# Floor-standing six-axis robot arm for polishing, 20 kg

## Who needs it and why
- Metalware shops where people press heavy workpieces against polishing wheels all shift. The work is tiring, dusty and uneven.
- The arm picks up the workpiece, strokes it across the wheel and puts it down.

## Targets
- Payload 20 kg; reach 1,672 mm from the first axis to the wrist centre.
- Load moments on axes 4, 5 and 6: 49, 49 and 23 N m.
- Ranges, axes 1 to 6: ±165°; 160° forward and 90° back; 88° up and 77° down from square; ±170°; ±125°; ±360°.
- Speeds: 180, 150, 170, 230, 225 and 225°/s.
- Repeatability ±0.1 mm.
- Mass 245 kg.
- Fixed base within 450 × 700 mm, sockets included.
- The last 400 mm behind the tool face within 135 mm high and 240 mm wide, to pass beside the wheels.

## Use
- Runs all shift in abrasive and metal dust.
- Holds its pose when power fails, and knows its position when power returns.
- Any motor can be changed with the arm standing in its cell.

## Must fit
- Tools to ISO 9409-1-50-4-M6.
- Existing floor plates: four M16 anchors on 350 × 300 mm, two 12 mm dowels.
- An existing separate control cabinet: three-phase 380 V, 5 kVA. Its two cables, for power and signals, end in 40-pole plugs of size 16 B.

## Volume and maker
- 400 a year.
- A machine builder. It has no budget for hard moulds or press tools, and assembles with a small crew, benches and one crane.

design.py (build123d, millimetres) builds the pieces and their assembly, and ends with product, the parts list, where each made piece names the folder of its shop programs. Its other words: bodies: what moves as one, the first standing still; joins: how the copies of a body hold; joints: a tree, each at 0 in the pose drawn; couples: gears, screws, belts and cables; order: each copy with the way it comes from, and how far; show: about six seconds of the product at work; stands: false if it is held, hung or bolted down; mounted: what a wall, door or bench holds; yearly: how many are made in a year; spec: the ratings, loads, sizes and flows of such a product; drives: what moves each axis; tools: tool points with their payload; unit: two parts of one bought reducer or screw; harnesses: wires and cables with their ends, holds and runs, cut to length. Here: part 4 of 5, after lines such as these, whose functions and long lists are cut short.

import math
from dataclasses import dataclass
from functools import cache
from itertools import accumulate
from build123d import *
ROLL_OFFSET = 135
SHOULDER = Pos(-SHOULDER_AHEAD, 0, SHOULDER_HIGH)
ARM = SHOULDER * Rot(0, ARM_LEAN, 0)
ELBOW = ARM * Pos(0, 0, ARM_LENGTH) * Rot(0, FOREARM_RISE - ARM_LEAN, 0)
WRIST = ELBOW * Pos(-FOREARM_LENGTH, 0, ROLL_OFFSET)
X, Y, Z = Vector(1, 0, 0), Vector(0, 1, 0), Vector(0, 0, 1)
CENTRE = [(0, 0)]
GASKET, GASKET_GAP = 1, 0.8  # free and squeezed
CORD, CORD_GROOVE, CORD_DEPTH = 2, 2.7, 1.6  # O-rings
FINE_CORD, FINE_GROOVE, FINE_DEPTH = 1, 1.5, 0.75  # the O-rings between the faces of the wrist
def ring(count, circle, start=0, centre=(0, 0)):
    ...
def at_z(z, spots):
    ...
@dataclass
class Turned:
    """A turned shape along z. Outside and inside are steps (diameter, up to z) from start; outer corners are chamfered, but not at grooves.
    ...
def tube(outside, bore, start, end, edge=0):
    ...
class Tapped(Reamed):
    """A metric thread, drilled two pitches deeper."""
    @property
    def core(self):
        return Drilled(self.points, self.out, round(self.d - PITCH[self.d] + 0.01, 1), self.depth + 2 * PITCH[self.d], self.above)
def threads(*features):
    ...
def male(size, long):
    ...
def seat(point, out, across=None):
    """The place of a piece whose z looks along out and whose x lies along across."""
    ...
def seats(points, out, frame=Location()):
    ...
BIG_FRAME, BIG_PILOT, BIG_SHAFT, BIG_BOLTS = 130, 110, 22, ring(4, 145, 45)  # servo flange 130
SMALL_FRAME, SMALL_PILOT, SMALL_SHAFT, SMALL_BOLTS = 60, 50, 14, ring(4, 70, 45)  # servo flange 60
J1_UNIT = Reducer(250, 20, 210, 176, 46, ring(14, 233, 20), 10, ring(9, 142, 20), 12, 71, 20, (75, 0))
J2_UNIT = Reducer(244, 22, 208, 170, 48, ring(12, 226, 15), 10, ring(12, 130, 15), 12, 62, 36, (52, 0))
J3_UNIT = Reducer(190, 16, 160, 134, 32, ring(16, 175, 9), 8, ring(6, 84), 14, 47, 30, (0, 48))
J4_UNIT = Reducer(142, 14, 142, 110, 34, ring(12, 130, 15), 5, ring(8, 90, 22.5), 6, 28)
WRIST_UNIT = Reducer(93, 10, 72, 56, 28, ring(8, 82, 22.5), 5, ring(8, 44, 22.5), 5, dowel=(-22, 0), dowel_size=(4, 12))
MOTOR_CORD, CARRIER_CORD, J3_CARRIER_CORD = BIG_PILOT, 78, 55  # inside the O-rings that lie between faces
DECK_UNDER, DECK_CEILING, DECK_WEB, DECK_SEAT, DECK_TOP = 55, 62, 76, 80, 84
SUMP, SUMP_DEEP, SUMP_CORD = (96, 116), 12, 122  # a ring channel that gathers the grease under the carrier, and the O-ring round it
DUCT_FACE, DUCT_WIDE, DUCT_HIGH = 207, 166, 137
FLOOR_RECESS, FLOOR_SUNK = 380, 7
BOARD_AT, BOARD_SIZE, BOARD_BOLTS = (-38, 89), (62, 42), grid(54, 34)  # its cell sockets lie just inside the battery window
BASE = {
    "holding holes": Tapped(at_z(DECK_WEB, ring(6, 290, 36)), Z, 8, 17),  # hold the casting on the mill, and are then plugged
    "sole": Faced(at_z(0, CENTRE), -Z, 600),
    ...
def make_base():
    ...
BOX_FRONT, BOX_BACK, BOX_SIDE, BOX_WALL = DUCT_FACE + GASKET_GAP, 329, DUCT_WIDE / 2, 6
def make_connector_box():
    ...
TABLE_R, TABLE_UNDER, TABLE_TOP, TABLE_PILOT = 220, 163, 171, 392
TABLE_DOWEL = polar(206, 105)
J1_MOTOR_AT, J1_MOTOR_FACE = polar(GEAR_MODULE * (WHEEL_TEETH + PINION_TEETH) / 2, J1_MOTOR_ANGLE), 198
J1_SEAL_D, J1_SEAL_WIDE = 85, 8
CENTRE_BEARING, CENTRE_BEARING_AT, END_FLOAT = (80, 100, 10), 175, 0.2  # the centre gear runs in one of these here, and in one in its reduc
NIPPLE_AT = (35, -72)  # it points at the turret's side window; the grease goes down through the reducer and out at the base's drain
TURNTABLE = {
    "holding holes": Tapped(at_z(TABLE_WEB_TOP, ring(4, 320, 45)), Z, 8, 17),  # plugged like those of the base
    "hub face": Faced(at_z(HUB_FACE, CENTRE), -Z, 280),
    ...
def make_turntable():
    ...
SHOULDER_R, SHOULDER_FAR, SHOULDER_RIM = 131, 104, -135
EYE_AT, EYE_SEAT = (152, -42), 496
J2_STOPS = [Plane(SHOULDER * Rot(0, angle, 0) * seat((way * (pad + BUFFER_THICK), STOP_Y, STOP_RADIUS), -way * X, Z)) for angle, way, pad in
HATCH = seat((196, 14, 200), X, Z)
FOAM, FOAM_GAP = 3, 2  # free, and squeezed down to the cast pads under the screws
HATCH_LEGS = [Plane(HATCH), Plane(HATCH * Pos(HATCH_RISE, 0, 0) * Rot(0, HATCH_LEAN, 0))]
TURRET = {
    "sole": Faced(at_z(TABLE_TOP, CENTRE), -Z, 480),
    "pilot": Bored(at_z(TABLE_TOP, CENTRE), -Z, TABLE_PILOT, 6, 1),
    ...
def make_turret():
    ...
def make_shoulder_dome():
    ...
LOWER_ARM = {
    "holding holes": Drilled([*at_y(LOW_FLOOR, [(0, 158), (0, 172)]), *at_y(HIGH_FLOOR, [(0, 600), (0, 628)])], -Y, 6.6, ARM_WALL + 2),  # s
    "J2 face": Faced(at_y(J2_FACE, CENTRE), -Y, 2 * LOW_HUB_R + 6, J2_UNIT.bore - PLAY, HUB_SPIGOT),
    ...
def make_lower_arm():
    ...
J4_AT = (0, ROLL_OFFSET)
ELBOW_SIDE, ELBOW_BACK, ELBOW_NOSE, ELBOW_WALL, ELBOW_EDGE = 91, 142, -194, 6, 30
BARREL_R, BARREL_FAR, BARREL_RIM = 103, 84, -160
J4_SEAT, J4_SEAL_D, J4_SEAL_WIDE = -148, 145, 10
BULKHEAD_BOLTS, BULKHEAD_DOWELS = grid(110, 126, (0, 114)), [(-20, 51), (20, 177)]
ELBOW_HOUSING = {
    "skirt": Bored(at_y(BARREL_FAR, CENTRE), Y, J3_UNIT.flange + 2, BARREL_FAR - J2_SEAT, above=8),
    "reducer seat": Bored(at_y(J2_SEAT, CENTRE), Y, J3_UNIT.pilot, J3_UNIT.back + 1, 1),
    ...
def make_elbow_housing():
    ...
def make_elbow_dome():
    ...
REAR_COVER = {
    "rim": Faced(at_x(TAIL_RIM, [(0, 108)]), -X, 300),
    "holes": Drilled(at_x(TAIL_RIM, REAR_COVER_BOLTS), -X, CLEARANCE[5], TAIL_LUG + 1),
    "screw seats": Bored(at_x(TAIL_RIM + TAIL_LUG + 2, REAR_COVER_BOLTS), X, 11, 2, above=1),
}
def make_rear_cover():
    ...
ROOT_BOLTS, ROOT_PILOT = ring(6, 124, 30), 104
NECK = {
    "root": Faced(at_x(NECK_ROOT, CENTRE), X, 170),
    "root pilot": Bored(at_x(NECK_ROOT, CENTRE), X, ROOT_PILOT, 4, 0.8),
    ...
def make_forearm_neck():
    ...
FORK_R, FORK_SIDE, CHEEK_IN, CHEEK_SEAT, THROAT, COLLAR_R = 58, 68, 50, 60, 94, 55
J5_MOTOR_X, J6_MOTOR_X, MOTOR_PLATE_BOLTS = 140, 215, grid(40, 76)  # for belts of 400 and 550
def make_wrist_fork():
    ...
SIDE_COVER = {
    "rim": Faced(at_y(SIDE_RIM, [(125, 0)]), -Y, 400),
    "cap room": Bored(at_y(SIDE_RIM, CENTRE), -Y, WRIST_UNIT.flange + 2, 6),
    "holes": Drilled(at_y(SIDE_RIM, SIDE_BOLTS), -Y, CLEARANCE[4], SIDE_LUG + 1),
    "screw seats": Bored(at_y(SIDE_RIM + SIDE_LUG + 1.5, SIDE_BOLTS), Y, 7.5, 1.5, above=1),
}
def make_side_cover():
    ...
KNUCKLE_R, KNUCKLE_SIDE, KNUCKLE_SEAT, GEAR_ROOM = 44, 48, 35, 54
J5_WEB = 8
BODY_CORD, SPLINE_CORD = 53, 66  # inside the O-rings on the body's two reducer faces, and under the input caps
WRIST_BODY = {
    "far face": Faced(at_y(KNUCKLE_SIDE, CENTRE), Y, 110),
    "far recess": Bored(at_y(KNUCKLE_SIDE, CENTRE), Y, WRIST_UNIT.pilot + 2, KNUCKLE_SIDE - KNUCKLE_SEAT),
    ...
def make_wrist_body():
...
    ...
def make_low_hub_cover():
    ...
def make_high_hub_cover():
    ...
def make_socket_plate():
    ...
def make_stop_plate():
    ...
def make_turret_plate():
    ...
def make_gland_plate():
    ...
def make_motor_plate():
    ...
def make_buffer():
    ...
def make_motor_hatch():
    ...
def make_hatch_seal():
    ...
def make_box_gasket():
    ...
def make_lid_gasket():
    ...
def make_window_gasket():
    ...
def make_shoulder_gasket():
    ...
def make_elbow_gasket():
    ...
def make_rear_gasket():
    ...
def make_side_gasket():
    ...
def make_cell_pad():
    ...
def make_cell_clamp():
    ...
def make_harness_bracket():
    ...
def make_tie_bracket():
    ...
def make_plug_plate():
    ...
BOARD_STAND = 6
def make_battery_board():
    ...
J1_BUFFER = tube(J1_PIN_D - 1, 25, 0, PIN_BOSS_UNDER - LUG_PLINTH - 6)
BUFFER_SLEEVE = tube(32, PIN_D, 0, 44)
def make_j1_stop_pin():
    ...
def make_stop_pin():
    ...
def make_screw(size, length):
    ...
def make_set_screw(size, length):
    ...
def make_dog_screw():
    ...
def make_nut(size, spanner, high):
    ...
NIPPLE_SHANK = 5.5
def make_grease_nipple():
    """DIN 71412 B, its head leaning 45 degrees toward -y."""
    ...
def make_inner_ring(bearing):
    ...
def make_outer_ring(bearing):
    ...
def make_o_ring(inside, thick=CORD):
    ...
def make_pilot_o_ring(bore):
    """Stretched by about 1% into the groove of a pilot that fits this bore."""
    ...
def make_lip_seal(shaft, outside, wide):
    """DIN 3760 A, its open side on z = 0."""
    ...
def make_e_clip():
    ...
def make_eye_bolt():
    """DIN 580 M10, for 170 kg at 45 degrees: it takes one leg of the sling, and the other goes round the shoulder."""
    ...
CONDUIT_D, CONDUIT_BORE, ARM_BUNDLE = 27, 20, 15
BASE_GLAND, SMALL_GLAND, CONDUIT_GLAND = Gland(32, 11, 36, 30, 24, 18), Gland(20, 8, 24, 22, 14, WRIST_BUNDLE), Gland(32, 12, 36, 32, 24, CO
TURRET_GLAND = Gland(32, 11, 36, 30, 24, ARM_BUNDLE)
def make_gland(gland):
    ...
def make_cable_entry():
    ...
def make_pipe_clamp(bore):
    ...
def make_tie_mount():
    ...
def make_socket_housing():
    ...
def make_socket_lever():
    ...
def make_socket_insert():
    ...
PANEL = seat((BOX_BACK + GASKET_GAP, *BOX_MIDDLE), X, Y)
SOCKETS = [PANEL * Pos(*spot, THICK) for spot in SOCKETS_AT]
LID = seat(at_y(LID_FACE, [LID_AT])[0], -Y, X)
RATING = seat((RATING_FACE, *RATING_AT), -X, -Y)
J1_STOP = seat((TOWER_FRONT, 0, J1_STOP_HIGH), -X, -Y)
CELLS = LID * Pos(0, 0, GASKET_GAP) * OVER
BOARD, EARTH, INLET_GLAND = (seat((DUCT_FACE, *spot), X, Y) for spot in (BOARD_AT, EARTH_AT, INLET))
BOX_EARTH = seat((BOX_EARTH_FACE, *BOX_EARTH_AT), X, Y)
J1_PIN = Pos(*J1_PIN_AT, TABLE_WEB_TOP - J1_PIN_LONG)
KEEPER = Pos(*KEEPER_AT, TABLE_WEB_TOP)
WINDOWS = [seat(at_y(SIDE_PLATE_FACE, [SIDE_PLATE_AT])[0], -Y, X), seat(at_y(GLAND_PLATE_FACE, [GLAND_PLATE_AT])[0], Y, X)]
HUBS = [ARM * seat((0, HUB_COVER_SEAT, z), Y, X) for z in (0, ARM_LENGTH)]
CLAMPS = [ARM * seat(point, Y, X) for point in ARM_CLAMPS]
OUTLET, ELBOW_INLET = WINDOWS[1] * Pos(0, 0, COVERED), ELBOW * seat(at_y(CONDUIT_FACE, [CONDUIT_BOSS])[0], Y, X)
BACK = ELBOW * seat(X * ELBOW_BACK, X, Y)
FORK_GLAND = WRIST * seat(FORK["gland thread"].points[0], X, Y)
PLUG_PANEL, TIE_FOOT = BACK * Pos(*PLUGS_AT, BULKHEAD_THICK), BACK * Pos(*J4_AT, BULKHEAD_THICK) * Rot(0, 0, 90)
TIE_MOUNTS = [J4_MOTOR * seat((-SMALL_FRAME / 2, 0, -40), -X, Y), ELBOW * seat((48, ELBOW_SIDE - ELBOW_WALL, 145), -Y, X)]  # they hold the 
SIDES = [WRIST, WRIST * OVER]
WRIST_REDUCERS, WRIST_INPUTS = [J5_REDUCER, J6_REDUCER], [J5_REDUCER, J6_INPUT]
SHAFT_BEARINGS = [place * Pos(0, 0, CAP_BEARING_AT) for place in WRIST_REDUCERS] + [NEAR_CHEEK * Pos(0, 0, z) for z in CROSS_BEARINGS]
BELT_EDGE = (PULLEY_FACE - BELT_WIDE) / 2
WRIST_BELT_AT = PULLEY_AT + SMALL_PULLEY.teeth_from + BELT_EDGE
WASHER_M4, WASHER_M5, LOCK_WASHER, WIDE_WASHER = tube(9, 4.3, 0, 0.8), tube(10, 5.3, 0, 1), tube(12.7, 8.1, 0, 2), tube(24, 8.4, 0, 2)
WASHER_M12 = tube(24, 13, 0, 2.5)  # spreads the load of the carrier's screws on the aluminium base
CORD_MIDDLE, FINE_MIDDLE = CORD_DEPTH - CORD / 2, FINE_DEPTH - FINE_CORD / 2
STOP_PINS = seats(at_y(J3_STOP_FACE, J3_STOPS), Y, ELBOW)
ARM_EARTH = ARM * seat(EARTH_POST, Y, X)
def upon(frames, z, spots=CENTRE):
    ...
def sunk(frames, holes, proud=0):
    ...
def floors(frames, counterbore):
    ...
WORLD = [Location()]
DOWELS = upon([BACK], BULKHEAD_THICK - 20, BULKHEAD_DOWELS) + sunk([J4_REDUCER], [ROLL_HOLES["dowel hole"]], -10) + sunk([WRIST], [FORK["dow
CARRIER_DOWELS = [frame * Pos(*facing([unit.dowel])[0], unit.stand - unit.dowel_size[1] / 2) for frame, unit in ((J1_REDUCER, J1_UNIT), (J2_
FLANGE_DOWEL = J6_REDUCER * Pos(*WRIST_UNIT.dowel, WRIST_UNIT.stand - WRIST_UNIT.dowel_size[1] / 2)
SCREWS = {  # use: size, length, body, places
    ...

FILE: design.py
    "grease vent": (12, 12, "elbow", sunk([ELBOW], [ELBOW_HOUSING["grease port 2"]])),
    "gauge": (8, 12, "elbow", sunk([ELBOW], [ELBOW_HOUSING["gauge thread"]], LOCK_WASHER.end)),
    "J4 case": (5, 25, "elbow", upon([J4_REDUCER], J4_UNIT.thick, J4_UNIT.case_bolts)),
    "bulkhead": (6, 20, "elbow", upon([BACK], BULKHEAD_THICK, BULKHEAD_BOLTS)),
    "J4 motor": (5, 16, "elbow", upon([J4_MOTOR], BULKHEAD_THICK + WASHER_M5.end, SMALL_BOLTS)),
    "plug plate": (4, 8, "elbow", upon([PLUG_PANEL], THIN, PLUG_PLATE_BOLTS)),
    "tie bracket": (4, 8, "elbow", upon([TIE_FOOT], THIN, TIE_BOLTS)),
    "rear cover": (5, 22, "elbow", floors([ELBOW], REAR_COVER["screw seats"])),
    "roll flange": (6, 25, "forearm", floors([J4_REDUCER], ROLL_HOLES["screw seats"])),
    "neck root": (8, 25, "forearm", floors([WRIST], NECK["flutes"])),
    "neck": (8, 30, "forearm", floors([WRIST], NECK["web seats"])),
    "J5 case": (5, 22, "forearm", upon([J5_REDUCER * OVER], -CAP_BACK, WRIST_UNIT.case_bolts)),
    "retainer": (5, 16, "forearm", sunk([NEAR_CHEEK], [RETAINER_HOLES])),
    "J5 motor": (5, 10, "forearm", upon([J5_MOTOR], THICK, SMALL_BOLTS)),
    "J6 motor": (5, 10, "forearm", upon([J6_MOTOR], THICK, SMALL_BOLTS)),
    "J5 motor plate": (4, 12, "forearm", upon([J5_MOTOR], THICK + WASHER_M4.end, MOTOR_PLATE_BOLTS)),
    "J6 motor plate": (4, 12, "forearm", upon([J6_MOTOR], THICK + WASHER_M4.end, MOTOR_PLATE_BOLTS)),
    "far cover": (4, 20, "forearm", floors(SIDES[:1], SIDE_COVER["screw seats"])),
    "near cover": (4, 20, "forearm", floors(SIDES[1:], SIDE_COVER["screw seats"])),
    "J5 output": (5, 16, "wrist", upon([J5_REDUCER], WRIST_UNIT.stand + J5_WEB, WRIST_UNIT.output_bolts)),
    "trunnion": (4, 16, "wrist", sunk([NEAR_CHEEK], [TRUNNION_HOLES])),
    "J6 case": (5, 25, "wrist", upon([J6_REDUCER], 0, WRIST_UNIT.case_bolts)),
    "J6 zero mark": (5, 10, "wrist", sunk([J6_REDUCER], [ZERO_THREAD])),
    "wrist grease": (6, 12, "wrist", sunk([WRIST], [WRIST_BODY["grease ports"]])),
    "tool flange": (5, 16, "flange", floors([J6_REDUCER], TOOL_HOLES["screw seats"])),
}
PLUGS = sunk(WORLD, [TURRET["grease port 1"], TURRET["grease port 2"]]) + sunk([ARM], [LOWER_ARM["drains"]])
DRAIN_PLUG, = sunk(WORLD, [BASE["drain thread"]])
BLANKS = sunk(WORLD, [BASE["holding holes"], TURNTABLE["holding holes"]])
PULLEY_SCREWS = sunk(SMALL_PULLEYS, SMALL_PULLEY.threads)
HUB_SCREWS = sunk(MITRES, [MITRE_THREAD], 0.2)
DOG_PROUD = TUBE_FLAT + DOG_LONG - DOG_POINT - J4_SHAFT / 2
DOG_SCREWS = sunk([J4_REDUCER], J4_GENERATOR_THREADS, DOG_PROUD) + sunk([TUBE_PULLEY], LARGE_PULLEY.threads, DOG_PROUD)
PINION_SCREW, = sunk([J1_ROTOR], [PINION_THREAD], 0.5)


def screws(size, length):
    screw = make_screw(size, length)
    return [place * screw for *kind, _, places in SCREWS.values() if kind == [size, length] for place in places]


def placed(piece, places):
    return [place * piece for place in places]


def stacked(frames, levels):
    return [frame * Pos(0, 0, z) for frame in frames for z in levels]


if __name__ == "__main__":
    assembly = Compound(children=[
        make_base(),  # Base-1
        make_connector_box(),  # Connector box-1
        Pos(0, 0, FLOOR_SUNK - THIN) * make_floor_plate(),  # Floor plate-1
        RATING * make_rating_plate(),  # Rating plate-1
        *placed(make_box_gasket(), [seat(X * x, X, Y) for x in (DUCT_FACE, BOX_BACK)]),  # Box gasket
        PANEL * make_socket_plate(),  # Socket plate-1
        *placed(make_socket_housing(), SOCKETS),  # Socket housing
        *placed(make_socket_insert(), SOCKETS),  # Socket insert
        *placed(make_socket_lever(), [place * Rot(0, 0, angle) for place in SOCKETS for angle in (0, 180)]),  # Socket lever
        LID * make_lid_gasket(),  # Lid gasket-1
        LID * Pos(0, 0, GASKET_GAP) * make_battery_lid(),  # Battery lid-1
        J1_STOP * make_stop_plate(),  # Stop plate-1
        J1_PIN * make_j1_stop_pin(),  # J1 stop pin-1
        J1_PIN * make_ring(J1_BUFFER),  # J1 buffer sleeve-1
        KEEPER * make_ring(WIDE_WASHER),  # Wide washer-1
        *placed(make_buffer(), [stop.location for stop in J2_STOPS]),  # Buffer
        *placed(make_set_screw(8, 8), BLANKS),  # Blanking screw
        DRAIN_PLUG * make_set_screw(14, 12),  # Drain screw-1
        Pos(*NIPPLE_AT, J1_MOTOR_FACE) * make_grease_nipple(),  # Grease nipple-1
        CELLS * make_cell_pad(),  # Cell pad-1
        *placed(make_ring(Turned(-CELL_LONG / 2, [(CELL_D, CELL_LONG / 2)])), seats(at_z(CELL_AXIS, ring(2, CELL_D, 90)), X, CELLS)),  # Cell
        CELLS * Rot(0, 0, 90) * make_cell_clamp(),  # Cell clamp-1
        *placed(make_ring(Turned(0, [(3, 8)], edge=0)), upon([CELLS], -THIN, CELL_STUDS)),  # Stud
        *placed(make_nut(3, 5.5, 2.4), upon([CELLS], THIN, CELL_STUDS)),  # Nut M3
        *placed(make_ring(tube(6, 3.2, 0, BOARD_STAND)), upon([BOARD], 0, BOARD_BOLTS)),  # Spacer
        BOARD * Pos(0, 0, BOARD_STAND) * make_battery_board(),  # Battery board-1
        INLET_GLAND * make_cable_entry(),  # Base gland-1
        make_j1_sleeve(),  # J1 sleeve-1
        Pos(0, 0, SLEEVE_CORD) * make_pilot_o_ring(SLEEVE_D),  # Sleeve O-ring-1
        J1_REDUCER * make_cycloidal_case(J1_UNIT),  # J1 reducer case-1
        J1_REDUCER * make_carrier(J1_UNIT),  # J1 reducer carrier-1
        *placed(make_ring(main_bearing(J1_UNIT)), stacked([J1_REDUCER], races(J1_UNIT))),  # J1 main bearing
        J1_WHEEL * Pos(0, 0, CENTRE_GEAR_FACE) * OVER * make_centre_gear(),  # J1 reducer input-1
        J1_REDUCER * make_ring(INPUT_BEARING),  # J1 input bearing-1
        Pos(0, 0, CENTRE_BEARING_AT) * make_inner_ring(CENTRE_BEARING),  # Wheel bearing inner ring-1
        Pos(0, 0, CENTRE_BEARING_AT) * make_outer_ring(CENTRE_BEARING),  # Wheel bearing outer ring-1
        Pos(0, 0, DECK_SEAT - CORD_MIDDLE) * make_o_ring(SUMP_CORD),  # Sump O-ring-1
        *placed(make_ring(Turned(0, [J1_UNIT.dowel_size])), CARRIER_DOWELS),  # Carrier dowel
        J1_REDUCER * Pos(0, 0, PILOT_CORD) * make_pilot_o_ring(J1_UNIT.pilot),  # J1 O-ring-1
        *placed(make_o_ring(CARRIER_CORD), [place * Pos(0, 0, unit.stand + CORD_MIDDLE) for place, unit in ((J1_REDUCER, J1_UNIT), (J2_OUTPUT, J2_UNIT))]),  # Carrier O-ring
        J3_OUTPUT * Pos(0, 0, J3_UNIT.stand + CORD_MIDDLE) * make_o_ring(J3_CARRIER_CORD),  # J3 carrier O-ring-1
        *placed(make_o_ring(MOTOR_CORD), upon([J1_MOTOR, J2_MOTOR, J3_MOTOR], CORD_MIDDLE)),  # Motor O-ring
        J1_WHEEL * make_j1_wheel(),  # J1 wheel-1
        J1_ROTOR * make_j1_pinion(),  # J1 pinion-1
        PINION_SCREW * make_set_screw(6, 6),  # Set screw M6-1
        make_turntable(),  # Turntable-1
        Pos(0, 0, J1_MOTOR_FACE - J1_SEAL_WIDE) * make_lip_seal(SLEEVE_D, J1_SEAL_D, J1_SEAL_WIDE),  # J1 lip seal-1
        Pos(0, 0, J1_MOTOR_FACE) * make_harness_bracket(),  # Harness bracket-1
        *placed(make_stator(HEAVY_MOTOR), HEAVY_MOTORS),  # Main motor stator
        *placed(make_rotor(HEAVY_MOTOR), [J1_ROTOR, J2_MOTOR]),  # Main motor rotor
        *placed(make_brake(HEAVY_MOTOR), HEAVY_MOTORS),  # Main motor brake
        *placed(make_encoder(HEAVY_MOTOR), HEAVY_MOTORS),  # Main motor encoder
        *placed(make_motor_bearing(HEAVY_MOTOR), stacked(HEAVY_MOTORS, HEAVY_MOTOR.bearings)),  # Main motor bearing
        *placed(make_key(BIG_KEY), [place * BIG_KEY.at(HEAVY_MOTOR.key_at) for place in (J1_ROTOR, J2_MOTOR, J3_MOTOR)]),  # Main key
        Pos(*TABLE_DOWEL, TABLE_UNDER) * make_ring(Turned(0, [(8, 20)])),  # Turret dowel-1
        make_turret(),  # Turret-1
        *placed(make_set_screw(10, 8), PLUGS),  # Port screw
        seat((*EYE_AT, EYE_SEAT), Z, X) * make_eye_bolt(),  # Eye bolt-1
        HATCH * make_hatch_seal(),  # Hatch seal-1
        HATCH * Pos(0, 0, FOAM_GAP) * make_motor_hatch(),  # Motor hatch-1
        *placed(make_window_gasket(), WINDOWS),  # Window gasket
        WINDOWS[0] * Pos(0, 0, GASKET_GAP) * make_turret_plate(),  # Turret plate-1
        WINDOWS[1] * Pos(0, 0, GASKET_GAP) * make_gland_plate(),  # Gland plate-1
        OUTLET * make_gland(TURRET_GLAND),  # Turret gland-1
        WINDOWS[1] * Pos(0, 0, GASKET_GAP) * OVER * make_nut(TURRET_GLAND.thread, 41, 7),  # Gland nut-1
        SHOULDER * seat(Y * SHOULDER_RIM, -Y, X) * make_shoulder_gasket(),  # Shoulder gasket-1
        SHOULDER * make_shoulder_dome(),  # Shoulder dome-1
        J2_REDUCER * make_cycloidal_case(J2_UNIT),  # J2 reducer case-1
        J2_OUTPUT * make_carrier(J2_UNIT),  # J2 reducer carrier-1
        *placed(make_ring(main_bearing(J2_UNIT)), stacked([J2_REDUCER], races(J2_UNIT))),  # J2 main bearing
        J2_MOTOR * make_input_gear(J2_INPUT_END),  # J2 reducer input-1
        J2_REDUCER * Pos(0, 0, PILOT_CORD) * make_pilot_o_ring(J2_UNIT.pilot),  # J2 O-ring-1
        ARM * make_lower_arm(),  # Lower arm-1
        HUBS[0] * make_low_hub_cover(),  # Low hub cover-1
        HUBS[1] * make_high_hub_cover(),  # High hub cover-1
        CLAMPS[0] * make_pipe_clamp(ARM_BUNDLE),  # Harness clamp-1
        CLAMPS[1] * make_pipe_clamp(CONDUIT_D),  # Conduit clamp-1
        ELBOW_INLET * make_gland(CONDUIT_GLAND),  # Conduit gland-1
        J3_REDUCER * make_cycloidal_case(J3_UNIT),  # J3 reducer case-1
        J3_OUTPUT * make_carrier(J3_UNIT),  # J3 reducer carrier-1
        *placed(make_ring(main_bearing(J3_UNIT)), stacked([J3_REDUCER], races(J3_UNIT))),  # J3 main bearing
        J3_MOTOR * make_input_gear(J3_INPUT_END),  # J3 reducer input-1
        J3_REDUCER * Pos(0, 0, PILOT_CORD) * make_pilot_o_ring(J3_UNIT.pilot),  # J3 O-ring-1
        J3_MOTOR * make_stator(ELBOW_MOTOR),  # Elbow motor stator-1
        J3_MOTOR * make_rotor(ELBOW_MOTOR),  # Elbow motor rotor-1
        J3_MOTOR * make_brake(ELBOW_MOTOR),  # Elbow motor brake-1
        J3_MOTOR * make_encoder(ELBOW_MOTOR),  # Elbow motor encoder-1
        *placed(make_motor_bearing(ELBOW_MOTOR), stacked([J3_MOTOR], ELBOW_MOTOR.bearings)),  # Elbow motor bearing
        ELBOW * make_elbow_housing(),  # Elbow housing-1
        ELBOW * seat(Y * BARREL_RIM, -Y, X) * make_elbow_gasket(),  # Elbow gasket-1
        ELBOW * make_elbow_dome(),  # Elbow dome-1
        BACK * make_rear_gasket(),  # Rear gasket-1
        ELBOW * make_rear_cover(),  # Rear cover-1
        *placed(make_stop_pin(), STOP_PINS),  # Stop pin
        *placed(make_ring(BUFFER_SLEEVE), STOP_PINS),  # Buffer sleeve
        *placed(make_ring(LOCK_WASHER), sunk([ELBOW], [ELBOW_HOUSING["gauge thread"]])),  # Lock washer
        J4_REDUCER * make_wave_case(J4_UNIT, J4_CASE, J4_RACE, 0),  # J4 circular spline-1
        J4_REDUCER * make_flexspline(J4_UNIT, J4_FLEXSPLINE, J4_RACE),  # J4 flexspline-1
        J4_REDUCER * make_ring(J4_RACE),  # J4 crossed roller bearing-1
        J4_REDUCER * make_j4_generator(),  # J4 wave generator-1
        *placed(make_ring(tube(J4_SHAFT_SEAT, J4_SHAFT, J4_SHOULDER, J4_BEARING_END, 0.3)), [J4_REDUCER * OVER, J4_REDUCER]),  # J4 input bearing
        *placed(make_lip_seal(J4_SHAFT, J4_SHAFT_SEAT, J4_SHAFT_SEAL), upon([J4_REDUCER * OVER, J4_REDUCER], J4_SEALS)),  # J4 input seal
        J4_REDUCER * Pos(0, 0, J4_SEAT - ELBOW_NOSE - J4_SEAL_WIDE - 1) * make_lip_seal(ROLL_LAND, J4_SEAL_D, J4_SEAL_WIDE),  # J4 lip seal-1
        J4_REDUCER * make_roll_flange(),  # Roll flange-1
        J4_REDUCER * make_roll_sleeve(),  # Roll sleeve-1
        J4_REDUCER * make_sleeve_bush(),  # Sleeve bush-1
        J4_REDUCER * make_drive_tube(),  # Drive tube-1
        *placed(make_dog_screw(), DOG_SCREWS),  # Dog screw
        J4_REDUCER * Pos(0, 0, BULKHEAD_BACK) * make_inner_ring(TUBE_BEARING),  # Tube bearing inner ring-1
        J4_REDUCER * Pos(0, 0, BULKHEAD_BACK) * make_outer_ring(TUBE_BEARING),  # Tube bearing outer ring-1
        BACK * make_bulkhead(),  # Bulkhead-1
        *placed(make_ring(Turned(0, [(5, 20)])), DOWELS),  # Dowel
        PLUG_PANEL * make_plug_plate(),  # Plug plate-1
        TIE_FOOT * make_tie_bracket(),  # Tie bracket-1
        FORK_GLAND * make_gland(SMALL_GLAND),  # Wrist gland-1
        TUBE_PULLEY * make_large_pulley(),  # Large pulley-1
        *placed(make_small_pulley(), SMALL_PULLEYS),  # Small pulley
        BACK * Pos(*J4_AT, BULKHEAD_THICK + LARGE_PULLEY.teeth_from + BELT_EDGE) * make_belt(LARGE_PULLEY, (J4_MOTOR_AT[0], J4_MOTOR_AT[1] - ROLL_OFFSET)),  # J4 belt-1
        WRIST * seat(Y * WRIST_BELT_AT, Y, X) * make_belt(SMALL_PULLEY, (J5_MOTOR_X, 0)),  # J5 belt-1
        NEAR_CHEEK * Pos(0, 0, WRIST_BELT_AT) * make_belt(SMALL_PULLEY, (J6_MOTOR_X, 0)),  # J6 belt-1
        *placed(make_stator(LIGHT_MOTOR), LIGHT_MOTORS),  # Wrist motor stator
        *placed(make_rotor(LIGHT_MOTOR), LIGHT_MOTORS),  # Wrist motor rotor
        *placed(make_brake(LIGHT_MOTOR), LIGHT_MOTORS),  # Wrist motor brake
        *placed(make_encoder(LIGHT_MOTOR), LIGHT_MOTORS),  # Wrist motor encoder
        *placed(make_motor_bearing(LIGHT_MOTOR), stacked(LIGHT_MOTORS, LIGHT_MOTOR.bearings)),  # Wrist motor bearing
        *placed(make_key(SMALL_KEY), [place * SMALL_KEY.at(LIGHT_MOTOR.key_at) for place in LIGHT_MOTORS]),  # Motor key
        *placed(make_set_screw(3, 4), PULLEY_SCREWS),  # Set screw M3
        *placed(make_set_screw(4, 6), HUB_SCREWS),  # Set screw M4
        WRIST * make_forearm_neck(),  # Forearm neck-1
        WRIST * make_wrist_fork(),  # Wrist fork-1
        *placed(make_motor_plate(), [J5_MOTOR, J6_MOTOR]),  # Motor plate
        *placed(make_side_gasket(), [side * seat(Y * FORK_SIDE, Y, X) for side in SIDES]),  # Side gasket
        *placed(make_side_cover(), SIDES),  # Side cover
        WRIST * make_wrist_body(),  # Wrist body-1
        *placed(make_wave_case(WRIST_UNIT, WRIST_CASE, WRIST_RACE, WRIST_CASE.start, ZERO_THREAD, SPLINE_GROOVE), WRIST_REDUCERS),  # Wrist circular spline
        *placed(make_flexspline(WRIST_UNIT, WRIST_FLEXSPLINE, WRIST_RACE), WRIST_REDUCERS),  # Wrist flexspline
        *placed(make_ring(WRIST_RACE), WRIST_REDUCERS),  # Wrist crossed roller bearing
        *placed(make_wrist_generator(), WRIST_INPUTS),  # Wrist wave generator
        *placed(make_input_cap(), WRIST_REDUCERS),  # Input cap
        *placed(make_lip_seal(*CAP_SEAL), [place * OVER for place in upon(WRIST_REDUCERS, CAP_SEAL_AT + CAP_SEAL[2])]),  # Cap lip seal
        NEAR_CHEEK * Pos(0, 0, CROSS_SEAL_AT) * make_lip_seal(*CROSS_SEAL),  # Trunnion lip seal-1
        *placed(make_o_ring(SPLINE_CORD, FINE_CORD), upon(WRIST_REDUCERS, WRIST_CASE.start + FINE_MIDDLE)),  # Spline O-ring
        *placed(make_o_ring(BODY_CORD, FINE_CORD), upon([J5_REDUCER], WRIST_UNIT.stand + FINE_MIDDLE) + upon([J6_REDUCER], CAP_BACK - FINE_MIDDLE)),  # Wrist O-ring
        NEAR_CHEEK * Pos(0, 0, TRUNNION_CORD) * make_pilot_o_ring(GEAR_ROOM),  # Trunnion O-ring-1
        J5_REDUCER * make_j5_shaft(),  # J5 shaft-1
        J6_INPUT * make_j6_shaft(),  # J6 shaft-1
        NEAR_CHEEK * make_cross_shaft(),  # Cross shaft-1
        *placed(make_key(WAVE_KEY), [place * WAVE_KEY.at(WAVE_KEY_AT) for place in WRIST_INPUTS]),  # Generator key
        *placed(make_key(PULLEY_KEY), [J5_REDUCER * PULLEY_KEY.at(CHEEK_SEAT - PULLEY_KEY_AT), NEAR_CHEEK * PULLEY_KEY.at(PULLEY_KEY_AT)]),  # Pulley key
        *placed(make_key(MITRE_KEY), [place * MITRE_KEY.at(MITRE_KEY_AT) for place in MITRES]),  # Mitre key
        *placed(make_e_clip(), upon(WRIST_INPUTS, WRIST_GENERATOR.end)),  # E-clip

        *placed(make_mitre_gear(), MITRES),  # Mitre gear
        *placed(make_inner_ring(SHAFT_BEARING), SHAFT_BEARINGS),  # Shaft bearing inner ring
        *placed(make_outer_ring(SHAFT_BEARING), SHAFT_BEARINGS),  # Shaft bearing outer ring
        *placed(make_inner_ring(TIP_BEARING), upon(WRIST_REDUCERS, TIP_BEARING_AT)),  # Tip bearing inner ring
        *placed(make_outer_ring(TIP_BEARING), upon(WRIST_REDUCERS, TIP_BEARING_AT)),  # Tip bearing outer ring
        NEAR_CHEEK * make_trunnion(),  # Trunnion-1
        NEAR_CHEEK * Pos(0, 0, CHEEK_IN) * make_inner_ring(TRUNNION_BEARING),  # Trunnion bearing inner ring-1
        NEAR_CHEEK * Pos(0, 0, CHEEK_IN) * make_outer_ring(TRUNNION_BEARING),  # Trunnion bearing outer ring-1
        NEAR_CHEEK * make_bearing_retainer(),  # Bearing retainer-1
        J6_REDUCER * make_tool_flange(),  # Tool flange-1
        FLANGE_DOWEL * make_ring(Turned(0, [WRIST_UNIT.dowel_size], edge=0.4)),  # Flange dowel-1
        *placed(make_tie_mount(), TIE_MOUNTS),  # Tie mount
        *placed(make_ring(WASHER_M4), upon([J5_MOTOR, J6_MOTOR], THICK, MOTOR_PLATE_BOLTS)),  # Washer M4
        *placed(make_ring(WASHER_M5), [*upon([J4_MOTOR], BULKHEAD_THICK, SMALL_BOLTS), EARTH, ARM_EARTH, BOX_EARTH]),  # Washer M5
        *placed(make_ring(WASHER_M12), seats(at_z(DECK_UNDER, J1_UNIT.output_bolts), -Z)),  # Washer M12
        *screws(3, 8),  # Screw M3x8
        *screws(3, 16),  # Screw M3x16
        *screws(4, 8),  # Screw M4x8
        *screws(4, 10),  # Screw M4x10
        *screws(4, 12),  # Screw M4x12
        *screws(4, 16),  # Screw M4x16
        *screws(4, 20),  # Screw M4x20
        *screws(5, 10),  # Screw M5x10
        *screws(5, 16),  # Screw M5x16
        *screws(5, 22),  # Screw M5x22
        *screws(5, 25),  # Screw M5x25
        *screws(6, 12),  # Screw M6x12
        *screws(6, 16),  # Screw M6x16
        *screws(6, 20),  # Screw M6x20
        *screws(6, 25),  # Screw M6x25
        *screws(6, 50),  # Screw M6x50
        *screws(6, 70),  # Screw M6x70
        *screws(8, 12),  # Screw M8x12
        *screws(8, 16),  # Screw M8x16
        *screws(8, 25),  # Screw M8x25
        *screws(8, 30),  # Screw M8x30
        *screws(8, 35),  # Screw M8x35
        *screws(8, 90),  # Screw M8x90
        *screws(10, 16),  # Screw M10x16
        *screws(10, 20),  # Screw M10x20
        *screws(10, 35),  # Screw M10x35
        *screws(10, 40),  # Screw M10x40
        *screws(12, 12),  # Screw M12x12
        *screws(12, 35),  # Screw M12x35
        *screws(12, 45),  # Screw M12x45
        *screws(14, 35),  # Screw M14x35
    ])


# ---------------------------------------------------------------- Copies
def copies(name, *numbers):
    return [f"{name}-{number}" for number in numbers]


def first(*names):
    return [f"{name}-1" for name in names]


def screws_of(use):
    size, length, _, places = SCREWS[use]
    before = sum(len(row[3]) for row in list(SCREWS.values())[:list(SCREWS).index(use)] if row[:2] == (size, length))
    return copies(f"Screw M{size}x{length}", *range(before + 1, before + len(places) + 1))


MOTORS = {"J1": ("Main motor", 1, HEAVY_MOTOR, J1_MOTOR), "J2": ("Main motor", 2, HEAVY_MOTOR, J2_MOTOR), "J3": ("Elbow motor", 1, ELBOW_MOTOR, J3_MOTOR),
          "J4": ("Wrist motor", 1, LIGHT_MOTOR, J4_MOTOR), "J5": ("Wrist motor", 2, LIGHT_MOTOR, J5_MOTOR), "J6": ("Wrist motor", 3, LIGHT_MOTOR, J6_MOTOR)}


def motor_part(axis, part):
    name, number, *_ = MOTORS[axis]
    return f"{name} {part}-{number}"


def motor_frame(axis):
    name, number, *_ = MOTORS[axis]
    return [motor_part(axis, part) for part in ("stator", "brake", "encoder")] + copies(f"{name} bearing", 2 * number - 1, 2 * number)


def reducer_case(axis):
    return [f"{axis} reducer case-1", *copies(f"{axis} main bearing", 1, 2)]


def wrist_case(number):
    return [f"Wrist circular spline-{number}", f"Wrist crossed roller bearing-{number}"]


def wrist_input(number):
    return [f"{name}-{number}" for name in ("Wrist wave generator", "Generator key", "E-clip", "Shaft bearing inner ring", "Tip bearing inner ring")]


def bearing(name, number=1):
    return [f"{name} bearing {side} ring-{number}" for side in ("inner", "outer")]


def point(frame, *at):
    return list((frame * Pos(*at)).position) if at else list(frame.position)


def heading(frame, way=Z):
    return list((frame * Pos(way)).position - frame.position)


# ---------------------------------------------------------------- Pieces
RED, BLACK = "#d43c1c paint", "black paint"
MADE = {
    ("ductile iron", BLACK): ["Turntable"],
    ("ductile iron", RED): ["Turret", "Lower arm"],
    ("aluminium A356", RED): ["Base", "Connector box", "Shoulder dome", "Elbow housing", "Elbow dome", "Rear cover", "Forearm neck", "Wrist fork", "Side cover", "Wrist body"],  # the five that carry load are brought to T6
    ("steel DC01", RED): ["Floor plate", "Rating plate", "Battery lid", "Low hub cover", "High hub cover"],
    ("steel DC01", "zinc steel"): ["Cell clamp", "Tie bracket", "Plug plate"],
    ("mild steel S235", RED): ["Socket plate", "Turret plate", "Gland plate", "Motor hatch"],
    ("mild steel S235", BLACK): ["Stop plate"],
    ("mild steel S235", "zinc steel"): ["Motor plate", "Harness bracket"],
    ("mild steel S235", "steel"): ["Roll sleeve"],
    ("case-hardening steel 16MnCr5", "steel"): ["J1 wheel", "J1 pinion"],
    ("steel C45", "steel"): ["J1 sleeve", "Drive tube", "J5 shaft", "J6 shaft", "Cross shaft", "Trunnion"],
    ("steel C45", "blackened steel"): ["Input cap"],
    ("alloy steel 42CrMo4", "blackened steel"): ["Stop pin", "J1 stop pin"],
    ("steel C45", "nickel"): ["Tool flange"],
    ("steel C45", RED): ["Roll flange"],
    ("aluminium 6061-T6", "aluminium"): ["Bulkhead", "Small pulley", "Large pulley", "Bearing retainer"],
    ("rubber NBR", "black rubber"): ["Cell pad", "Box gasket", "Lid gasket", "Window gasket", "Shoulder gasket", "Elbow gasket", "Rear gasket", "Side gasket"],
    ("acetal (POM)", "white plastic"): ["Sleeve bush"],
    ("FR4", "green plastic"): ["Battery board"],
}


def unit(name, grams, parts):
    """The pieces of a bought unit, from {piece: (share of its mass, finish, tapped holes ...)}."""
    return {piece: {"bought": name, "material": "rubber NBR" if "rubber" in finish else "steel", "finish": finish, "grams": round(share * grams), **({"threads": threads(*holes)} if threads(*holes) else {})}
            for piece, (share, finish, *holes) in parts.items()}


def motor_unit(name, motor):
    return unit(motor.name, motor.grams, {f"{name} stator": (0.52, BLACK, motor.holes), f"{name} rotor": (0.24, "steel", *[SHAFT_END_THREAD] * (motor.frame == BIG_FRAME)),
                                          f"{name} brake": (0.18, BLACK), f"{name} encoder": (0.04, "dark grey plastic"), f"{name} bearing": (0.01, "steel")})


def cycloidal_unit(axis, name, grams, sizes, *holes):
    centre = {"J1 input bearing": (0.01, "steel")} if sizes is J1_UNIT else {}
    return unit(name, grams, {f"{axis} reducer case": (0.32, "steel"), f"{axis} reducer carrier": (0.56 if centre else 0.57, "steel", output_threads(sizes)), f"{axis} main bearing": (0.035, "steel"),
                              f"{axis} reducer input": (0.04, "steel", *holes), **centre})


def wave_unit(axis, name, grams, sizes, rim=(), hub=()):
    hollow = {"J4 input bearing": (0.012, "steel"), "J4 input seal": (0.003, "black rubber")} if sizes is J4_UNIT else {}
    return unit(name, grams, {f"{axis} circular spline": (0.5, "steel", *rim), f"{axis} flexspline": (0.27 if hollow else 0.3, "steel", output_threads(sizes)), f"{axis} crossed roller bearing": (0.07, "steel"),
                              f"{axis} wave generator": (0.13, "steel", *hub), **hollow})


def stock(name, material, finish, grams, **more):
    return {"bought": name, "material": material, "finish": finish, "grams": grams, **more}


SOCKET_NAME = "heavy-duty connector size 16 B: bulkhead housing with two levers and a 40-pole crimp insert, 16 A 500 V"
PIECES = {
    **{name: {"folder": name.lower().replace(" ", "_"), "material": material, "finish": finish} for (material, finish), names in MADE.items() for name in names},
    **motor_unit("Main motor", HEAVY_MOTOR), **motor_unit("Elbow motor", ELBOW_MOTOR), **motor_unit("Wrist motor", LIGHT_MOTOR),
    **cycloidal_unit("J1", "hollow cycloidal reducer, size 100C, 36.75:1, 980 N m, 2450 peak, with output seal, centre gear and its inner bearing", 19500, J1_UNIT, CENTRE_GEAR_THREADS),
    **cycloidal_unit("J2", "cycloidal reducer, size 110E, 161:1, 1078 N m, 2695 peak, with output seal and input gear", 17400, J2_UNIT),
    **cycloidal_unit("J3", "cycloidal reducer, size 40E, 121:1, 412 N m, 1029 peak, with output seal and input gear", 9300, J3_UNIT),
    **wave_unit("J4", "hollow strain wave reducer, size 32, 80:1, 153 N m, 395 peak, sealed, with a through shaft in two bearings", 3100, J4_UNIT, hub=J4_GENERATOR_THREADS),
    **wave_unit("Wrist", "strain wave reducer, size 20, 100:1, 52 N m, 107 peak, with output seal and a rim tapped to order", 980, WRIST_UNIT, rim=[ZERO_THREAD]),
    **unit("sealed ball bearing 6806-2RS, 30 x 42 x 7", 26, {"Tube bearing inner ring": (0.4, "steel"), "Tube bearing outer ring": (0.6, "steel")}),
    **unit("sealed ball bearing 6907-2RS, 35 x 55 x 10", 75, {"Trunnion bearing inner ring": (0.4, "steel"), "Trunnion bearing outer ring": (0.6, "steel")}),
    **unit("ball bearing 6816, 80 x 100 x 10", 150, {"Wheel bearing inner ring": (0.4, "steel"), "Wheel bearing outer ring": (0.6, "steel")}),
    **unit("sealed ball bearing 6802-2RS, 15 x 24 x 5", 7, {"Shaft bearing inner ring": (0.4, "steel"), "Shaft bearing outer ring": (0.6, "steel")}),
    **{f"Tip bearing {side} ring": {"bought": "BEARING 6800"} for side in ("inner", "outer")},  # no bearing's balls or seals are drawn
    **{f"{name} key": stock(f"parallel key DIN 6885 A {key.wide} x {key.wide} x {key.long}", "steel", "steel", math.ceil(key.wide ** 2 * key.long / 135))
       for name, key in (("Main", BIG_KEY), ("Motor", SMALL_KEY), ("Pulley", PULLEY_KEY), ("Generator", WAVE_KEY), ("Mitre", MITRE_KEY))},
    **{f"{name} O-ring": {"bought": f"ORING {inside}x{CORD}"}
       for name, inside in (("Sleeve", 64), ("J1", 205), ("J2", 203), ("J3", 155), ("Motor", MOTOR_CORD), ("Carrier", CARRIER_CORD), ("J3 carrier", J3_CARRIER_CORD), ("Sump", SUMP_CORD), ("Trunnion", 50))},
    **{f"{name} O-ring": {"bought": f"ORING {inside}x{FINE_CORD}"} for name, inside in (("Spline", SPLINE_CORD), ("Wrist", BODY_CORD))},
    **{f"{axis} belt": stock(f"timing belt HTD {length}-5M-9", "rubber CR", "black rubber", length // 28) for axis, length in (("J4", 240), ("J5", 400), ("J6", 550))},
    **{f"Screw M{size}x{length}": {"bought": f"ISO4762 M{size}x{length}", "finish": "zinc steel"} for size, length, *_ in SCREWS.values()},
    "Set screw M3": {"bought": "ISO4026 M3x4"}, "Set screw M4": {"bought": "ISO4026 M4x6"}, "Set screw M6": {"bought": "ISO4026 M6x6"},
    "Port screw": {"bought": "ISO4026 M10x8"}, "Blanking screw": {"bought": "ISO4026 M8x8"}, "Drain screw": {"bought": "ISO4026 M14x12"},
    "Stud": {"bought": "STUD M3x8", "finish": RED}, "Nut M3": {"bought": "ISO4032 M3"}, "Carrier dowel": {"bought": "ISO2338 8x20"}, "Flange dowel": {"bought": "ISO2338 4x12"},
    "Dog screw": stock(f"set screw with dog point ISO 4028 M{DOG_SCREW} x {DOG_LONG}", "steel", "blackened steel", 1, threads=male(DOG_SCREW, DOG_LONG - DOG_POINT)),
    "Grease nipple": stock("grease nipple DIN 71412 B M6, 45 degrees", "steel", "zinc steel", 8, threads=male(6, NIPPLE_SHANK)),
    "Wide washer": stock("wide washer ISO 7093 M8", "steel", "zinc steel", 6),
    "Washer M12": stock("washer ISO 7089 M12, 300 HV", "steel", "zinc steel", 6),
    "Washer M4": {"bought": "ISO7089 M4"}, "Washer M5": {"bought": "ISO7089 M5"}, "Dowel": {"bought": "ISO2338 5x20"}, "Turret dowel": {"bought": "ISO2338 8x20"},
    "E-clip": {"bought": f"DIN6799 {CLIP_D}"},
    "Lock washer": stock("lock washer DIN 7980 M8", "steel", "blackened steel", 1),
    "Spacer": stock("spacer sleeve 6 x 3.2 x 6", "brass", "nickel", 1),
    "Eye bolt": stock("lifting eye bolt DIN 580 M10", "steel", "zinc steel", 110, threads=male(10, 17)),
    "Mitre gear": stock("hardened mitre gear, module 1.5, 20 teeth, keyed bore 10", "steel", "blackened steel", 50, threads=threads(MITRE_THREAD)),
    "J1 lip seal": stock(f"rotary shaft seal {SLEEVE_D} x {J1_SEAL_D} x {J1_SEAL_WIDE}", "rubber NBR", "black rubber", 30),
    "J4 lip seal": stock(f"rotary shaft seal {ROLL_LAND} x {J4_SEAL_D} x {J4_SEAL_WIDE}", "rubber NBR", "black rubber", 70),
    **{f"{name} lip seal": stock("rotary shaft seal {} x {} x {}".format(*sizes), "rubber NBR", "black rubber", 2) for name, sizes in (("Cap", CAP_SEAL), ("Trunnion", CROSS_SEAL))},
    "Buffer": stock("rubber block buffer 62 x 40 x 15, 90 Shore A, with two sunk steel bushes for M6", "rubber NBR", "black rubber", 52),  # the screws clamp the bushes, which are not drawn
    "Buffer sleeve": stock("rubber tube 32 x 20, 90 Shore A, 44 long", "rubber NBR", "black rubber", 28),
    "J1 buffer sleeve": stock("polyurethane buffer tube 39 x 25, 95 Shore A, 44 long", "rubber PU", "black rubber", 38),
    "Hatch seal": stock("self-adhesive closed-cell foam tape 12 x 3, laid all round and punched", "foam", "black rubber", 5),
    "Cell": stock("lithium cell ER14505, 3.6 V 2.4 Ah, primary, with leads", "steel", "purple plastic", 19),
    "Socket housing": stock(SOCKET_NAME, "aluminium", "#3c3c50 paint", 110), "Socket lever": stock(SOCKET_NAME, "steel", "zinc steel", 30), "Socket insert": stock(SOCKET_NAME, "PC", "grey plastic", 90),
    "Base gland": stock("split flange gland for a hole of 42, two M5, with a grommet for 18", "PA6", "black plastic", 40),
    "Turret gland": TURRET_GLAND.bought("split cable gland M32 x 1.5, with a grommet for 15", 36),
    "Wrist gland": SMALL_GLAND.bought("split cable gland M20 x 1.5, with a grommet for 10", 11),
    "Conduit gland": CONDUIT_GLAND.bought("split conduit gland M32 x 1.5, for two-part corrugated conduit 27", 26),
    "Gland nut": stock("gland lock nut M32 x 1.5", "PA6", "black plastic", 6, threads=threads(Tapped(at_z(7, CENTRE), Z, 32, 7))),
    "Tie mount": stock("cable tie mount 19 x 19, heat-stabilised, for bonding with epoxy", "PA6", "black plastic", 1),
    "Harness clamp": stock("pipe clamp DIN 3015-1, size 4, with elastomer insert for 15, both halves and cover plate", "PP", "black plastic", 50),
    "Conduit clamp": stock("pipe clamp DIN 3015-1, size 4, for 26.9, both halves and cover plate", "PP", "black plastic", 40),
}

# ---------------------------------------------------------------- Bodies
BODIES = {
    "base": ["Base-1"],
    "turret": [*first("Turret", "Turntable", "Turret dowel", "J1 O-ring", "J2 O-ring", "J1 lip seal", "Harness bracket", "Eye bolt", "Turret plate", "Gland plate", "Turret gland", "Gland nut", "Shoulder gasket", "Shoulder dome"),
               *first("Motor hatch", "Hatch seal", "J1 stop pin", "J1 buffer sleeve", "Wide washer", "Grease nipple", "Wheel bearing outer ring"), *copies("Motor O-ring", 1, 2), *copies("Blanking screw", 7, 8, 9, 10),
               *reducer_case("J1"), *reducer_case("J2"), *motor_frame("J1"), *motor_frame("J2"), *copies("Port screw", 1, 2), *copies("Window gasket", 1, 2), *copies("Buffer", 1, 2)],
    "J1 wheel": first("J1 wheel", "J1 reducer input", "Wheel bearing inner ring"),
    "J1 rotor": first("Main motor rotor", "Main key", "J1 pinion", "Set screw M6"),
    "J2 rotor": ["Main motor rotor-2", "Main key-2", "J2 reducer input-1"],
    "lower arm": [*first("Lower arm", "J2 reducer carrier", "J3 reducer carrier", "J3 carrier O-ring", "Low hub cover", "High hub cover", "Harness clamp", "Conduit clamp"), "Carrier O-ring-2", "Washer M5-6",
                  *copies("Port screw", 3, 4), *copies("Carrier dowel", 2, 3)],
    "elbow": [*first("Elbow housing", "J3 O-ring", "Elbow gasket", "Elbow dome", "Rear gasket", "Rear cover", "Lock washer", "J4 circular spline", "J4 crossed roller bearing", "J4 lip seal", "Bulkhead",
                     "Tube bearing outer ring", "J4 input bearing", "J4 input seal", "J4 belt", "Plug plate", "Tie bracket"), *copies("Tie mount", 1, 2), "Conduit gland-1", "Motor O-ring-3", *copies("Stop pin", 1, 2),
              *reducer_case("J3"), *motor_frame("J3"), *motor_frame("J4"), *copies("Buffer sleeve", 1, 2), *copies("Dowel", 1, 2), *copies("Washer M5", 1, 2, 3, 4)],
    "J3 rotor": ["Elbow motor rotor-1", "Main key-3", "J3 reducer input-1"],
    "J4 input": [*first("Drive tube", "J4 wave generator", "Tube bearing inner ring", "Large pulley"), *copies("Dog screw", 1, 2, 3, 4)],
    **{f"J{3 + number} rotor": [f"{name}-{number}" for name in ("Wrist motor rotor", "Motor key", "Small pulley", "Set screw M3")] for number in (1, 2, 3)},
    "forearm": [*first("Wrist fork", "Forearm neck", "Roll flange", "Roll sleeve", "J4 flexspline", "Input cap", "Shaft bearing outer ring", "Bearing retainer", "Trunnion bearing outer ring", "J5 belt", "J6 belt"),
                *first("Wrist gland", "Sleeve bush", "Cap lip seal", "Spline O-ring"), "J4 input bearing-2", "J4 input seal-2",
                *copies("Dowel", 3, 4), *wrist_case(1), *motor_frame("J5"), *motor_frame("J6"), *copies("Motor plate", 1, 2), *copies("Side gasket", 1, 2), *copies("Side cover", 1, 2), *copies("Washer M4", *range(1, 9))],
    "J5 input": ["J5 shaft-1", *wrist_input(1), "Pulley key-1", "Small pulley-4", "Set screw M3-4"],
    "wrist": [*first("Wrist body", "Wrist flexspline", "Tip bearing outer ring", "Trunnion", "Trunnion bearing inner ring"), *wrist_case(2), "Input cap-2", *copies("Shaft bearing outer ring", 2, 3, 4),
              *first("Trunnion lip seal", "Trunnion O-ring"), "Cap lip seal-2", "Spline O-ring-2", *copies("Wrist O-ring", 1, 2)],
    "cross shaft": [*first("Cross shaft", "Mitre gear", "Mitre key"), "Set screw M4-1", "Pulley key-2", "Small pulley-5", "Set screw M3-5", *copies("Shaft bearing inner ring", 3, 4)],
    "J6 input": ["J6 shaft-1", *wrist_input(2), "Mitre gear-2", "Mitre key-2", "Set screw M4-2"],
    "flange": ["Tool flange-1", "Flange dowel-1", "Wrist flexspline-2", "Tip bearing outer ring-2"],
}


def hinge(name, on, moves, frame, way=Z, limits=None):
    return {"name": name, "type": "hinge", "on": on, "moves": moves, "at": point(frame), "axis": heading(frame, way), **({"range": list(limits)} if limits else {})}


def shaft(name, on, frame):
    return hinge(name, on, name, frame)


def drive(axis, rated, peak, speed):
    return {"joint": axis, "by": [motor_part(axis, "stator"), motor_part(axis, "rotor")], "rated": rated, "peak": peak, "speed": speed, "brake": True}


# ---------------------------------------------------------------- Order of assembly
def put(names, frame=None, way=Z, travel=60):
    return {"put": [names] if isinstance(names, str) else names, **({"from": heading(frame, way), "travel": travel} if frame else {})}


def group(name, *steps):
    return {"group": name, "steps": list(steps)}


def fasten(use):
    _, length, _, places = SCREWS[use]
    return put(screws_of(use), places[0], Z, length + 60)


def whole_motor(axis):
    return put([*motor_frame(axis), motor_part(axis, "rotor")])


def whole_reducer(axis, *more):
    return [put([*reducer_case(axis), *first(f"{axis} reducer carrier", *more)]), {"put": [f"{axis} O-ring-1"], "in_place": "opened"}]


def axial_drive(number, frame):
    # The input gear is screwed to the motor's shaft on the bench and comes out with the motor; here it goes in with the unit that it is sold with
    axis = f"J{number}"
    return [group(f"{axis} reducer", *whole_reducer(axis, f"{axis} reducer input"), put(f"Carrier dowel-{number}", frame)), put(f"@{axis} reducer", frame, Z, 200), fasten(f"{axis} case"),
            group(f"{axis} motor", whole_motor(axis), put(f"Main key-{number}", frame, X), put(f"Motor O-ring-{number}", frame)),
            put(f"@{axis} motor", frame, -Z, 250), fasten(f"{axis} motor"), fasten(f"{axis} input")]


def pulley_on(number, way):
    return [put(f"Small pulley-{number}", SMALL_PULLEYS[number - 1], way), put(f"Set screw M3-{number}", PULLEY_SCREWS[number - 1], Z, 15)]


def input_shaft(number, name):
    frame = WRIST_INPUTS[number - 1]
    return [put(name), put(f"Generator key-{number}", frame, X), put(f"Wrist wave generator-{number}", frame), put(f"E-clip-{number}", frame, -X), put(bearing("Tip", number), frame),
            group(f"cap {number}", put(f"Input cap-{number}"), put(bearing("Shaft", number), frame), put(f"Cap lip seal-{number}", frame)), put(f"@cap {number}", frame, -Z, 80)]


def belted_motor(axis, number):
    frame = LIGHT_MOTORS[number - 1]
    return [group(f"{axis} motor", whole_motor(axis), put(f"Motor key-{number}", frame, X), *pulley_on(number, -Z), put(f"Motor plate-{number - 1}", frame), fasten(f"{axis} motor")),
            put(f"@{axis} motor", frame, Z, 160), put(f"{axis} belt-1", frame), put(copies("Washer M4", *range(4 * number - 7, 4 * number - 3)), frame), fasten(f"{axis} motor plate")]


def cover(gasket, lid, use):
    frame = SCREWS[use][3][0]
    return [put(gasket, frame, Z, 120), put(lid, frame, Z, 120), fasten(use)]


FLOOR, = WORLD
ORDER = [
    put("Base-1"), put(copies("Blanking screw", *range(1, 7)), FLOOR), put("Drain screw-1", DRAIN_PLUG),  # the base stands on an open frame, so that its underside can be reached
    group("sleeve", put("J1 sleeve-1"), {"put": ["Sleeve O-ring-1"], "in_place": "opened"}), put("@sleeve", FLOOR, Z, 150), put(first("Carrier O-ring", "Sump O-ring", "Carrier dowel"), FLOOR, Z, 150),
    # The centre gear comes loose with its reducer. On the bench the wheel is screwed to it and the bearing is pressed on, so that no force passes the reducer's bearings
    group("turret", *whole_reducer("J1", "J1 input bearing"),
          group("J1 wheel", put("J1 reducer input-1"), put("J1 wheel-1", FLOOR), fasten("J1 wheel"), put(bearing("Wheel"), FLOOR)), put("@J1 wheel", FLOOR),
          put("Turntable-1", FLOOR, Z, 100), fasten("J1 case"), put("J1 lip seal-1", FLOOR), put("Grease nipple-1", FLOOR),
          group("J1 stop", put("J1 stop pin-1"), put("J1 buffer sleeve-1", FLOOR, -Z)), put("@J1 stop", FLOOR, Z, 120), put("Wide washer-1", FLOOR), fasten("keeper"),
          group("J1 motor", whole_motor("J1"), put("Motor O-ring-1", J1_MOTOR), put("Main key-1", J1_ROTOR, X, 100), put("J1 pinion-1", J1_ROTOR), put("Set screw M6-1", PINION_SCREW, Z, 100)),
          put("@J1 motor", FLOOR, Z, 80), fasten("J1 motor"), put("Harness bracket-1", FLOOR), fasten("bracket"),
          put(copies("Blanking screw", 7, 8, 9, 10), FLOOR), put("Turret dowel-1", FLOOR), put("Turret-1", FLOOR, Z, 360), fasten("turret")),
    put("@turret", FLOOR, Z, 200), put(copies("Washer M12", *range(1, 10)), FLOOR, -Z), fasten("carrier"),
    *axial_drive(2, J2_MOTOR), *(put(f"Port screw-{k}", PLUGS[k - 1]) for k in (1, 2)), put("Eye bolt-1", FLOOR),
    put("Buffer-1", J2_STOPS[0].location), fasten("front buffer"), put("Buffer-2", J2_STOPS[1].location), fasten("rear buffer"),
    group("lower arm", put("Lower arm-1"), put(["Carrier O-ring-2", "J3 carrier O-ring-1"], FLOOR, -Y), put(copies("Port screw", 3, 4), FLOOR, Y, 150),
          put("Washer M5-6", ARM_EARTH), fasten("arm earth")),
    put("@lower arm", FLOOR, Y, 150), fasten("J2 output"), put("Low hub cover-1", FLOOR, Y, 150), fasten("low hub cover"),
    group("elbow", put("Elbow housing-1"), {"put": ["Tie mount-2"], "path": [heading(ELBOW, Y * -40), heading(ELBOW, X * 160)]},
          *axial_drive(3, J3_MOTOR), fasten("grease inlet"), fasten("grease vent"),
          group("J4 reducer", put([*first("J4 circular spline", "J4 flexspline", "J4 crossed roller bearing", "J4 wave generator"), *copies("J4 input bearing", 1, 2), *copies("J4 input seal", 1, 2)]),
                put("Drive tube-1", J4_REDUCER, -Z), *(put(f"Dog screw-{k}", DOG_SCREWS[k - 1]) for k in (1, 2))),
          put("@J4 reducer", J4_REDUCER, Z, 400), fasten("J4 case"), put("J4 lip seal-1", J4_REDUCER), put("Lock washer-1", J4_REDUCER), fasten("gauge"), put(copies("Dowel", 1, 2), BACK),
          put(copies("Buffer sleeve", 1, 2), FLOOR, Y), put(copies("Stop pin", 1, 2), FLOOR, Y, 100), fasten("J3 stops")),
    put("@elbow", FLOOR, -Y, 100), fasten("J3 output"), put("High hub cover-1", FLOOR, Y, 150), fasten("high hub cover"),
    # The arm's harness, finished and tested, is drawn in from the base while the elbow's back is open; its split glands and clamps close round it
    put(copies("Spacer", 1, 2, 3, 4), BOARD), put("Battery board-1", BOARD), fasten("board"), put("Washer M5-5", EARTH), fasten("earth"),
    group("box", put("Connector box-1"), put("Stop plate-1", J1_STOP), fasten("stop plate")),
    *cover("Box gasket-1", "@box", "box"), put("Washer M5-7", BOX_EARTH), fasten("box earth"), put("Base gland-1", FLOOR, X, 140), fasten("inlet"),
    group("gland plate", put("Gland plate-1"), put("Turret gland-1", WINDOWS[1]), put("Gland nut-1", WINDOWS[1], -Z)), *cover("Window gasket-2", "@gland plate", "gland plate"),
    put("Conduit gland-1", FLOOR, Y), put(first("Harness clamp", "Conduit clamp"), FLOOR, Y, 100), fasten("arm clamps"),
    group("bulkhead", whole_motor("J4"), put("Motor key-1", J4_MOTOR, X), *pulley_on(1, -Z), put("Bulkhead-1", BACK), put(copies("Washer M5", 1, 2, 3, 4), BACK), fasten("J4 motor"), put("Tie mount-1", TIE_MOUNTS[0])),
    put("@bulkhead", BACK, Z, 180), fasten("bulkhead"), put(bearing("Tube"), BACK), put("Large pulley-1", BACK), *(put(f"Dog screw-{k}", DOG_SCREWS[k - 1]) for k in (3, 4)), put("J4 belt-1", BACK),
    put("Plug plate-1", BACK), fasten("plug plate"),
    group("roll flange", put("Roll flange-1"), put("Dowel-3", J4_REDUCER), put("Roll sleeve-1", J4_REDUCER, -Z), put("Sleeve bush-1", J4_REDUCER, -Z)), put("@roll flange", J4_REDUCER, Z, 420), fasten("roll flange"),
    # The wrist's harness is plugged and its gland tightened on the bench, before the neck goes on; a cord draws its tail through the roll sleeve as the forearm is offered up
    group("forearm", put("Wrist fork-1"), put("Wrist body-1", WRIST, -X, 150), put("Wrist O-ring-1", J5_REDUCER, -Z), put([*wrist_case(1), "Wrist flexspline-1"], J5_REDUCER, -Z), fasten("J5 output"),
          put("Spline O-ring-1", J5_REDUCER, -Z),
          group("J5 input", *input_shaft(1, "J5 shaft-1"), put("Pulley key-1", J5_REDUCER, X), *pulley_on(4, Z)), put("@J5 input", J5_REDUCER, -Z), fasten("J5 case"),
          group("trunnion", put("Cross shaft-1"), put("Mitre key-1", NEAR_CHEEK, X), put("Mitre gear-1", NEAR_CHEEK, -Z), put("Set screw M4-1", HUB_SCREWS[0]), put(bearing("Shaft", 3), NEAR_CHEEK, Z, 90),
                put("Trunnion-1", NEAR_CHEEK, Z, 90), put("Trunnion lip seal-1", NEAR_CHEEK), put(bearing("Shaft", 4), NEAR_CHEEK), put("Pulley key-2", NEAR_CHEEK, X), {"put": ["Trunnion O-ring-1"], "in_place": "opened"}),
          put("@trunnion", NEAR_CHEEK, Z, 90), fasten("trunnion"), put(bearing("Trunnion"), NEAR_CHEEK), put("Bearing retainer-1", NEAR_CHEEK), fasten("retainer"), *pulley_on(5, Z),
          group("J6 reducer", *input_shaft(2, "J6 shaft-1"), put("Mitre key-2", J6_INPUT, X), put("Mitre gear-2", J6_INPUT, -Z), put("Set screw M4-2", HUB_SCREWS[1]), put("Spline O-ring-2", J6_REDUCER),
                group("J6 unit", put(["Wrist flexspline-2", *wrist_case(2)]), put("Flange dowel-1", J6_REDUCER)), put("@J6 unit", J6_REDUCER)),
          put("Wrist O-ring-2", J6_REDUCER), put("@J6 reducer", J6_REDUCER, Z, 80), fasten("J6 case"),
          put("Tool flange-1", J6_REDUCER), fasten("tool flange"),
          fasten("wrist grease"), fasten("J6 zero mark"),
          *belted_motor("J5", 2), *belted_motor("J6", 3), put("Wrist gland-1", WRIST, X), put("Dowel-4", WRIST, X), put("Forearm neck-1", WRIST, X), fasten("neck")),
    put("@forearm", WRIST, -X),
    *({"put": [screw], "path": [heading(WRIST, X * -40), heading(WRIST, Vector(0, *spot) * 2)]} for screw, spot in zip(screws_of("neck root"), ROOT_BOLTS)),
    put("Tie bracket-1", BACK), fasten("tie bracket"),
    group("sockets", put("Socket plate-1"), *(put([f"Socket housing-{k}", f"Socket insert-{k}", *copies("Socket lever", 2 * k - 1, 2 * k)], PANEL) for k in (1, 2)), fasten("sockets")),
    group("lid", put("Battery lid-1"), put(copies("Stud", 1, 2), LID), put("Cell pad-1", CELLS), put("Cell-1", CELLS), put("Cell-2", CELLS), put("Cell clamp-1", CELLS), put(copies("Nut M3", 1, 2), CELLS)),
    *cover("Box gasket-2", "@sockets", "socket plate"), *cover("Lid gasket-1", "@lid", "lid"),
    put("Floor plate-1", FLOOR, -Z), fasten("floor plate"), put("Rating plate-1", RATING), fasten("rating plate"),
    put("Hatch seal-1", HATCH_LEGS[1].location), put("Motor hatch-1", HATCH_LEGS[1].location), fasten("hatch foot"), fasten("hatch head"),
    *cover("Window gasket-1", "Turret plate-1", "turret plate"), *cover("Shoulder gasket-1", "Shoulder dome-1", "shoulder dome"), *cover("Elbow gasket-1", "Elbow dome-1", "elbow dome"),
    *cover("Rear gasket-1", "Rear cover-1", "rear cover"), *cover("Side gasket-1", "Side cover-1", "far cover"), *cover("Side gasket-2", "Side cover-2", "near cover"),
]

# ---------------------------------------------------------------- Wiring
# All rails but the back-up come from the controller cabinet, whose two-channel stop circuit cuts the drives and lets the brakes close.
#   Phases   380 V from drives 1 to 6: 8, 8, 4.5, 1.4, 1.4 and 1.4 A, three times that for seconds. Power socket, six pins an axis: U, V, W, earth, brake +, brake -
#   Brakes   24 V from each drive's brake output, 0.9 A on J1 to J3 and 0.3 A on J4 to J6. Power socket
#   Encoders 5 V, 0.15 A and an RS-485 pair from each drive's feedback input. Signal socket, four pins an axis, one screened cable each
#   Back-up  3.6 V, 0.3 mA from two cells through the fused battery board, on a third pair inside each encoder cable's screen
#   Earth    from the power socket to a screw of its own in the base, the connector box and the lower arm; turret, elbow and fork are bonded through their motors' flanges
# Every single wire is insulated for 600 V. Through J1 and J4 wires and cables lie loose and greased, so that each twists by itself: 165 degrees over 430 mm, and 170 over 590
# The insert's leading earth contact is counted as pin 40; the screens end on the signal socket's frame, and pass the wrist's plugs on a spare pin, without a net
TIE = Pos(BRACKET_NECK[0] + THICK / 2 + 9.5, 0, J1_MOTOR_FACE + BRACKET_NECK[1] + TIE_ABOVE)
